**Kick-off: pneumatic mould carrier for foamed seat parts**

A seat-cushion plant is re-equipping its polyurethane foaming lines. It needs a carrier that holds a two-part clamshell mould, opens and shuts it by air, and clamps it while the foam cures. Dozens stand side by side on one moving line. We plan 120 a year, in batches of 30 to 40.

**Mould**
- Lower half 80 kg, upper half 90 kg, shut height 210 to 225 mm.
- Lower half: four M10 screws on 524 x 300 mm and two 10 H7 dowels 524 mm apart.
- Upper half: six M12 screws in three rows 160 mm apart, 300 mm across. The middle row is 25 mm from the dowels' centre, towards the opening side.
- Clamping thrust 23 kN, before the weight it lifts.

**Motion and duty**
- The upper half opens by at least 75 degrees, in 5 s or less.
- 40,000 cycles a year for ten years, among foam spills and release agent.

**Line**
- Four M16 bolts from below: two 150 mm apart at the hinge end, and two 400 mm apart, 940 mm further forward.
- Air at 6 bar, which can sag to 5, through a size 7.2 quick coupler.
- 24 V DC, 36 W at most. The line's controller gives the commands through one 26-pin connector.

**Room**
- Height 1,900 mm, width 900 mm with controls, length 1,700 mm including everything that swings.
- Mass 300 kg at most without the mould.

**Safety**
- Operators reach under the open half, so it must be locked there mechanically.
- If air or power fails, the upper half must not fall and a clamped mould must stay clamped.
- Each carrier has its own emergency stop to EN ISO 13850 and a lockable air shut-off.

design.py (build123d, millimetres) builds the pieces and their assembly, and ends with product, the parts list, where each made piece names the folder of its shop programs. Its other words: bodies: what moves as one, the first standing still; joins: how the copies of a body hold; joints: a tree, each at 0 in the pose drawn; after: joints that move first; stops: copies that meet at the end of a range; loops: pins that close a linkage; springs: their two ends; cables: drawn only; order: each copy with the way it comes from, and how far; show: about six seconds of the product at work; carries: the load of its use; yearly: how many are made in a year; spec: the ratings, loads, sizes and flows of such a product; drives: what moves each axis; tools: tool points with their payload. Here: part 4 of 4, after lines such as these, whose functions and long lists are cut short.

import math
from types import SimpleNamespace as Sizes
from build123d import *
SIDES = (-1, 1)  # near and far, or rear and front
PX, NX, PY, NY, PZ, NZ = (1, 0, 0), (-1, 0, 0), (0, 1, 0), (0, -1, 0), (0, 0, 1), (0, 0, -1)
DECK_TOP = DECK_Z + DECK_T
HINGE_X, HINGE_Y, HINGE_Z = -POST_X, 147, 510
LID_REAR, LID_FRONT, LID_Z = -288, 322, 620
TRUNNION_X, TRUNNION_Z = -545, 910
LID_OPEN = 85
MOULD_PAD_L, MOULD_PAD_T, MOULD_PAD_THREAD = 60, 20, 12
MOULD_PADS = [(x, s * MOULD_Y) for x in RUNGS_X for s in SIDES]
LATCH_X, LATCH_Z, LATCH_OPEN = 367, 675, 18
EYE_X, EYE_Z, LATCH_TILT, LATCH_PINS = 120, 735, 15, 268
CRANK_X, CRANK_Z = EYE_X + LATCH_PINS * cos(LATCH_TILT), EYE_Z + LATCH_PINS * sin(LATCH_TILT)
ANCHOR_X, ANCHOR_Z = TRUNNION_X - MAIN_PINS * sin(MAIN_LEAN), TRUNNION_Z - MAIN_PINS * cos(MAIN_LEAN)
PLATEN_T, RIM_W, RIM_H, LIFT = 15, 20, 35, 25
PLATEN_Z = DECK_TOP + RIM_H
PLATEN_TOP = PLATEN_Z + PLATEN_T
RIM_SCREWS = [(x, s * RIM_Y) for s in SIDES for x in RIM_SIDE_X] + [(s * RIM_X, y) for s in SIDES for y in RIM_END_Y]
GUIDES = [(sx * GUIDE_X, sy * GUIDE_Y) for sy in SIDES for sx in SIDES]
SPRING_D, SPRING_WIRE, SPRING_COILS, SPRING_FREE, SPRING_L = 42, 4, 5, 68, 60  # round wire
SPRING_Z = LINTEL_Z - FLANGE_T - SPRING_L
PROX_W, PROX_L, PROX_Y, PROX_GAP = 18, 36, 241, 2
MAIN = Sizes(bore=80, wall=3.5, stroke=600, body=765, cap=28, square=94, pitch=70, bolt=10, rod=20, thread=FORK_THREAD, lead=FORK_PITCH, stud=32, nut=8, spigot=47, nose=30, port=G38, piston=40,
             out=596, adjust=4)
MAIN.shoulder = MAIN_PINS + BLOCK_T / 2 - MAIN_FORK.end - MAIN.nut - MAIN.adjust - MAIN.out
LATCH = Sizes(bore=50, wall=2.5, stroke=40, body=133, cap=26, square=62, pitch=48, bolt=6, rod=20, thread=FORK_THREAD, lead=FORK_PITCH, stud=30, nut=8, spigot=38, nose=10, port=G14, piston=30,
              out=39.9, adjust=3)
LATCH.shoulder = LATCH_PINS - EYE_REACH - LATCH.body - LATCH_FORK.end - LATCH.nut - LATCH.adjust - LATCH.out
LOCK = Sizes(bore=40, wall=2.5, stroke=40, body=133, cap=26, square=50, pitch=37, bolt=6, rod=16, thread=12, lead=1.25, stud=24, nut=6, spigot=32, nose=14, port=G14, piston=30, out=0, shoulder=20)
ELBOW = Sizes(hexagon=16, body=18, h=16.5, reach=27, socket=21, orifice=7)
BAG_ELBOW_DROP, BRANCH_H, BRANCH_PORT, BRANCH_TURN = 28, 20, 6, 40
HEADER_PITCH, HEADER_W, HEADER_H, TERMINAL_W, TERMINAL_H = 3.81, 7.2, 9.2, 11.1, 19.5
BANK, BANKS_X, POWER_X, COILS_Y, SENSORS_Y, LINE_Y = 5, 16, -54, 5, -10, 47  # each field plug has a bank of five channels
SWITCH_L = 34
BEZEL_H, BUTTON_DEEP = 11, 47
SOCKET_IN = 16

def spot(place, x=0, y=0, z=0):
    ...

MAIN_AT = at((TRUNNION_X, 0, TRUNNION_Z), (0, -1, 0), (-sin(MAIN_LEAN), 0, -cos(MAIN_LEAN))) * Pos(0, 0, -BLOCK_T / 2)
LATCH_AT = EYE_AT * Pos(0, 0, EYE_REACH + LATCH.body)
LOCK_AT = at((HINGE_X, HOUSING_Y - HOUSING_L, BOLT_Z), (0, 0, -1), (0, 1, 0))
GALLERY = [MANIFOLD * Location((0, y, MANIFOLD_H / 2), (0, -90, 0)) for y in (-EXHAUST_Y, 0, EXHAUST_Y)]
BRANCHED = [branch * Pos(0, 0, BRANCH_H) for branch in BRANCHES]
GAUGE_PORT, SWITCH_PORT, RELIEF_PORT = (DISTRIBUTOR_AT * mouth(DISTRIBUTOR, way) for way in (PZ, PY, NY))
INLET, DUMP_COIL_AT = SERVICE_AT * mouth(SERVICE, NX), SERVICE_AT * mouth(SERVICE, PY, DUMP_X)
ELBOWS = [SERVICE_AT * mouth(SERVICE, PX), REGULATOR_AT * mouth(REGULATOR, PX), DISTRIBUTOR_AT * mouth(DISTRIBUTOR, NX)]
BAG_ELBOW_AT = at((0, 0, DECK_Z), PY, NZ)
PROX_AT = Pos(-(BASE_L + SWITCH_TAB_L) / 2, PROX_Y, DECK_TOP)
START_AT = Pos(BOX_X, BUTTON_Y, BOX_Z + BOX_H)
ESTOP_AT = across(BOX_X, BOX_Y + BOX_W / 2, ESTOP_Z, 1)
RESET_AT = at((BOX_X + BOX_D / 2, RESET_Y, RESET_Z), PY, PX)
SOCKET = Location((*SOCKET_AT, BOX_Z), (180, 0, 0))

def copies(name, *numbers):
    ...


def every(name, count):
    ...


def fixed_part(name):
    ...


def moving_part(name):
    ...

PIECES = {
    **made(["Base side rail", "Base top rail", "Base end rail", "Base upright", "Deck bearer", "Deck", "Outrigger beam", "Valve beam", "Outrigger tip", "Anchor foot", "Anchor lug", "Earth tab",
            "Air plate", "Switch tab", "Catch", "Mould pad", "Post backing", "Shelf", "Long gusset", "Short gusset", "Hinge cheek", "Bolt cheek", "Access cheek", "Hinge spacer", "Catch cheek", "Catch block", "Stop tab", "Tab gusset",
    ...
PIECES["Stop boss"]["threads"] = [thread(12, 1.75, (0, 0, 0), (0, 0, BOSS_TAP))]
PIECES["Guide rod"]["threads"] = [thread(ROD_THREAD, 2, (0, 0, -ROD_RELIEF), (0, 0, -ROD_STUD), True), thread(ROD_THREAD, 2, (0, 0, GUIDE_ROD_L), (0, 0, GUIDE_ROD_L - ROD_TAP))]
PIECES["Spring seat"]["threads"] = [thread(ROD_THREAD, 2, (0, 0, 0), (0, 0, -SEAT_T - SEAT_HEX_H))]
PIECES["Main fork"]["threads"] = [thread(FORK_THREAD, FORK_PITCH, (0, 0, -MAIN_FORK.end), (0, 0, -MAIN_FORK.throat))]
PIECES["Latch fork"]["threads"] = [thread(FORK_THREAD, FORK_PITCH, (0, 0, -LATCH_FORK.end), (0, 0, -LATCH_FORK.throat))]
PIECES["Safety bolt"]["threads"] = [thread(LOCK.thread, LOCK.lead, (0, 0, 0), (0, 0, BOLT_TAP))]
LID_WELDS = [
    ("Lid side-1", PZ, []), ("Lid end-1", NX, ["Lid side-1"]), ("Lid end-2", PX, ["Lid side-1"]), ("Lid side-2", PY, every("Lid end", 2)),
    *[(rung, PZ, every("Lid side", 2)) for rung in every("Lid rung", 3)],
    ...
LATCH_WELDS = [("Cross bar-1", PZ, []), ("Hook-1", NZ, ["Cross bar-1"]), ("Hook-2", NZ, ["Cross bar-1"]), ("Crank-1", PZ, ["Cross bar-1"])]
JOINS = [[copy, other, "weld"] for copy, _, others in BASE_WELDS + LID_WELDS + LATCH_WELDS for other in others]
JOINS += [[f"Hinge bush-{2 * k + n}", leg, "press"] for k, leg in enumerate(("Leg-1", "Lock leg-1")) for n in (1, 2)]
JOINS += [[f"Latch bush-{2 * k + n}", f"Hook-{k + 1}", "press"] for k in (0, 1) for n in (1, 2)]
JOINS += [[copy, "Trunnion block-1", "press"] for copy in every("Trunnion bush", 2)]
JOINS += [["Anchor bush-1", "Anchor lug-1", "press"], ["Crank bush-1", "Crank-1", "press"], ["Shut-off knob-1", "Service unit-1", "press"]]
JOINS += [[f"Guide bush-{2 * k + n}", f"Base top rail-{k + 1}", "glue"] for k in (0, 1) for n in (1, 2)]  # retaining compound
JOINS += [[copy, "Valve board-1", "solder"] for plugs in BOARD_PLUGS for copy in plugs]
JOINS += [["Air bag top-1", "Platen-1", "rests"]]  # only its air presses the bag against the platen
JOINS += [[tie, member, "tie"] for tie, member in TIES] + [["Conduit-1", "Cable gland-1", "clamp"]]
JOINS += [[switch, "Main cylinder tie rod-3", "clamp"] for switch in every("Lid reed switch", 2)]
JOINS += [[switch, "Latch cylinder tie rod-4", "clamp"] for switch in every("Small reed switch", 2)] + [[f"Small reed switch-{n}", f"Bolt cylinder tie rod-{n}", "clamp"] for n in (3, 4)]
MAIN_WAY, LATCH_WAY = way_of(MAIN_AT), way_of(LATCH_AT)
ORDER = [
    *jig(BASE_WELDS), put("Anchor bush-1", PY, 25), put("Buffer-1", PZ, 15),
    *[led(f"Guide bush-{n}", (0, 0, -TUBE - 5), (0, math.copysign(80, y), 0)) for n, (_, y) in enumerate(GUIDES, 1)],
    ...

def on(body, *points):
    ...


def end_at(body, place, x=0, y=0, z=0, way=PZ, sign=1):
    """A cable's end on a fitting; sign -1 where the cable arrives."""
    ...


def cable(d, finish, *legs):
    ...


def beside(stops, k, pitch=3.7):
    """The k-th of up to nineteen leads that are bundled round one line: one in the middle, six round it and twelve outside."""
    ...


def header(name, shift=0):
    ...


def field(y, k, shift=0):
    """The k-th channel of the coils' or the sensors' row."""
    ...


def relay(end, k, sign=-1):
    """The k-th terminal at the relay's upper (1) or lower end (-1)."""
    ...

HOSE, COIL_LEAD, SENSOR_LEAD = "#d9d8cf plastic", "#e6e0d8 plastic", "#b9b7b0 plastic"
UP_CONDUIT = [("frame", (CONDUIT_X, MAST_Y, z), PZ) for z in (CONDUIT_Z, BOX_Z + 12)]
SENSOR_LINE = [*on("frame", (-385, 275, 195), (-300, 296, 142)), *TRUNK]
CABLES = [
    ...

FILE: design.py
    *[cable(2, SENSOR_LEAD, end_at("frame", PROX_AT, 0, 1.5 * s, -PROX_L, NZ), on("frame", (-362, 240 + 1.5 * s, 245)), beside(SENSOR_LINE, 15 + s), field(SENSORS_Y, 6, s * HEADER_PITCH / 2)) for s in SIDES],
    *[cable(2, SENSOR_LEAD, end_at("frame", SWITCH_PORT, 2 * s, 0, SWITCH_L), on("frame", (18 - 2 * s, 325, 345), (34 - 2 * s, 372, 260), (38 - s, 390, 182)), beside(UP_CONDUIT, 16 + s), field(SENSORS_Y, 7, s * HEADER_PITCH / 2)) for s in SIDES],
    *[cable(2, SENSOR_LEAD, end_at("frame", START_AT, 0, 4 * s, -BUTTON_DEEP, NZ), on("frame", (72, 385 + 4 * s, 668)), field(SENSORS_Y, 8, s * HEADER_PITCH / 2)) for s in SIDES],
    *[cable(2, SENSOR_LEAD, end_at("frame", ESTOP_AT, 0, 3 * k - 4.5, -BUTTON_DEEP, NZ), on("frame", (62, 415, 692 - 3 * k), (56, 350 + 5 * k, 660)), relay(1, k + 2)) for k in range(4)],
    *[cable(2, SENSOR_LEAD, end_at("frame", RESET_AT, 0, 8 * k - 4, -BUTTON_DEEP, NZ), on("frame", (58, 390, 708 + 4 * k), (54, 342 + 5 * k, 668)), relay(1, k)) for k in range(2)],
    *[cable(2, SENSOR_LEAD, relay(-1, k + 2, 1), on("frame", (68, 398, 559 + 3 * k)), header("relay", pole * HEADER_PITCH)) for k, pole in enumerate((-1, -1, 0, 1))],
    *[cable(2, SENSOR_LEAD, end_at("frame", SOCKET, 3 * k - 1.5, 7, -SOCKET_IN, NZ), on("frame", (58 + 3 * k, 430, 548), (52 + 3 * k, 372, 556)), relay(-1, k)) for k in range(2)],
    *[cable(4, SENSOR_LEAD, end_at("frame", SOCKET, 5 - 5 * k, 0, -SOCKET_IN, NZ), header(name)) for k, name in enumerate(("supply", "commands", "signals"))],
]

CLAMP = 23000  # N, of the bag at 2 bar
RELEASED = {"latch": LATCH_OPEN}
CYCLE = [  # lid, latch, safety bolt, platen, seconds
    (0, LATCH_OPEN, 0, 0, 0.5), (LID_OPEN, LATCH_OPEN, 0, 0, 2), (LID_OPEN, LATCH_OPEN, LOCK.stroke, 0, 0.5), (LID_OPEN, LATCH_OPEN, 0, 0, 0.5),
    (0, LATCH_OPEN, 0, 0, 2), (0, 0, 0, 0, 0.5), (0, 0, 0, LIFT, 0.7), (0, 0, 0, 0, 0.7)]
product = {
    "name": "Pneumatic foaming mould carrier",
    "yearly": 120,
    "pieces": PIECES,
    "bodies": {
        "frame": ["Deck-1"],
        "lid": [*(copy for copy, _, _ in LID_WELDS), *every("Hinge bush", 4), *every("Trunnion pin", 2), *every("Keeper", 2), *every("Keeper screw", 4), "Stop foot-1", "Foot nut-1",
                "Pivot pin-1", "Long pivot pin-1", *every("Pivot circlip", 4), "Eye pin-1", *every("Small circlip", 2), *every("Tail tie", 2)],
        "latch": [*(copy for copy, _, _ in LATCH_WELDS), *every("Latch bush", 4), "Crank bush-1"],
        "main cylinder": [*fixed_part("Main cylinder"), "Trunnion block-1", *every("Trunnion bush", 2), *every("Trunnion screw", 4), *every("Large speed controller", 2), *every("Lid reed switch", 2)],
        "main rod": [*moving_part("Main cylinder"), "Main rod nut-1", "Main fork-1", "Pivot pin-2", *copies("Pivot circlip", 5, 6)],
        "latch cylinder": [*fixed_part("Latch cylinder"), "Latch cylinder eye-1", *every("Eye screw", 4), *every("Small speed controller", 2), *every("Small reed switch", 2)],
        "latch rod": [*moving_part("Latch cylinder"), "Latch rod nut-1", "Latch fork-1", "Crank pin-1", *copies("Small circlip", 3, 4)],
        "platen": ["Platen-1", *every("Side rim", 2), *every("End rim", 2), *every("Rim screw", len(RIM_SCREWS)), *every("Guide screw", 4), *every("Guide rod", 4), *every("Spring seat", 4),
                   "Platen flag-1", *every("Flag screw", 2), "Air bag top-1"],
        "bolt": [*moving_part("Bolt cylinder"), "Bolt rod nut-1", "Safety bolt-1"],
    },
    "joins": JOINS,
    "joints": [
        {"name": "latch", "type": "hinge", "on": "lid", "moves": "latch", "at": [LATCH_X, 0, LATCH_Z], "axis": NY, "range": [0, LATCH_OPEN]},
        {"name": "lid", "type": "hinge", "on": "frame", "moves": "lid", "at": [HINGE_X, 0, HINGE_Z], "axis": NY, "range": [0, LID_OPEN], "after": RELEASED},
        {"name": "platen", "type": "slide", "on": "frame", "moves": "platen", "at": [0, 0, PLATEN_Z], "axis": PZ, "range": [0, LIFT]},
        {"name": "safety bolt", "type": "slide", "on": "frame", "moves": "bolt", "at": spot(LOCK_AT), "axis": PY, "range": [0, LOCK.stroke], "after": {**RELEASED, "lid": LID_OPEN}},
        {"name": "main swivel", "type": "hinge", "on": "lid", "moves": "main cylinder", "at": [TRUNNION_X, 0, TRUNNION_Z], "axis": NY},
        {"name": "main stroke", "type": "slide", "on": "main cylinder", "moves": "main rod", "at": spot(MAIN_AT), "axis": MAIN_WAY, "range": [-MAIN.out, MAIN.stroke - MAIN.out]},
        {"name": "latch swivel", "type": "hinge", "on": "lid", "moves": "latch cylinder", "at": [EYE_X, 0, EYE_Z], "axis": NY},
        {"name": "latch stroke", "type": "slide", "on": "latch cylinder", "moves": "latch rod", "at": spot(LATCH_AT), "axis": LATCH_WAY, "range": [-LATCH.out, LATCH.stroke - LATCH.out]},
    ],
    "loops": [{"between": ["main rod", "frame"], "at": [ANCHOR_X, 0, ANCHOR_Z], "axis": NY}, {"between": ["latch rod", "latch"], "at": [CRANK_X, 0, CRANK_Z], "axis": NY}],
    "stops": [{"joint": "lid", "at": 0, "between": ["Stop foot-1", "Buffer-1"]}, {"joint": "platen", "at": 0, "between": ["Side rim-1", "Deck-1"]},
              {"joint": "platen", "at": LIFT, "between": ["Spring seat-1", "Guide bush-1"]}],
    "springs": [{"copy": f"Return spring-{n}", "from": ["frame", [x, y, SPRING_Z + SPRING_L]], "to": ["platen", [x, y, SPRING_Z]]} for n, (x, y) in enumerate(GUIDES, 1)],
    # Rated: 4.5 bar on the rod's side (the bag 2 bar) at the shortest lever; peak: 6 bar (the bag 3 bar).
    # With a 90 kg mould half the lid asks 470 N m, and has half as much again from 5 bar.
    "drives": [{"joint": "lid", "by": ["Main cylinder barrel-1", "Main cylinder rod-1"], "rated": 640, "peak": 855, "speed": 22},
               {"joint": "latch", "by": ["Latch cylinder barrel-1", "Latch cylinder rod-1"], "rated": 88, "peak": 118, "speed": 40},
               {"joint": "platen", "by": ["Air bag base-1", "Air bag top-1"], "rated": CLAMP, "peak": 1.5 * CLAMP, "speed": 12},
               {"joint": "safety bolt", "by": ["Bolt cylinder barrel-1", "Bolt cylinder rod-1"], "rated": 470, "peak": 630, "speed": 100}],
    "tools": [{"on": "Mould pad-3", "at": [0, 0, LID_Z - MOULD_PAD_T], "payload_kg": 90}, {"on": "Platen-1", "at": [0, 0, PLATEN_TOP], "payload_kg": 80}],
    "carries": [{"on": ["Platen-1"], "newtons": 800}, {"on": every("Mould pad", len(MOULD_PADS)), "newtons": 900}],
    "cables": CABLES,
    "order": ORDER,
    "show": [{"move": {"lid": lid, "latch": latch, "safety bolt": bolt, "platen": lift}, "seconds": seconds} for lid, latch, bolt, lift, seconds in CYCLE],
    "spec": {
        "grams": 250000,
        "volts": 24, "watts": 36,
        "work": [{"drive": "main stroke", "by": "fluid", "out": "lid", "travel": LID_OPEN, "newtons": 470000, "rated": 2120},
                 {"drive": "latch stroke", "by": "fluid", "out": "latch", "travel": LATCH_OPEN, "newtons": 20000, "rated": 740}],
        "loads": [{"in": "Main cylinder barrel-1", "bar": 6}, {"on": "Anchor lug-1", "newtons": 3016, "way": MAIN_WAY},
                  {"joint": "platen", "newtons": CLAMP}, {"joint": "lid", "newton_metres": 915}],
        "flows": [{"of": "air", "bar": 6, "in": spot(INLET, z=10), "out": spot(ELBOWS[0], 15, 0, ELBOW.h), "bore": 5},
                  {"of": "air", "bar": 6, "in": spot(GALLERY[1], z=10), "out": spot(BRANCHED[0], z=10), "bore": 5},
                  {"of": "air", "bar": 2, "in": spot(ELBOWS[1], 15, 0, ELBOW.h), "out": spot(ELBOWS[2], 15, 0, ELBOW.h), "bore": 5},
                  {"of": "air", "bar": 2, "in": spot(BAG_ELBOW_AT, 15, 0, BAG_ELBOW_DROP), "out": [0, 0, DECK_TOP + RIM_H / 2], "bore": 5}],
    },
}
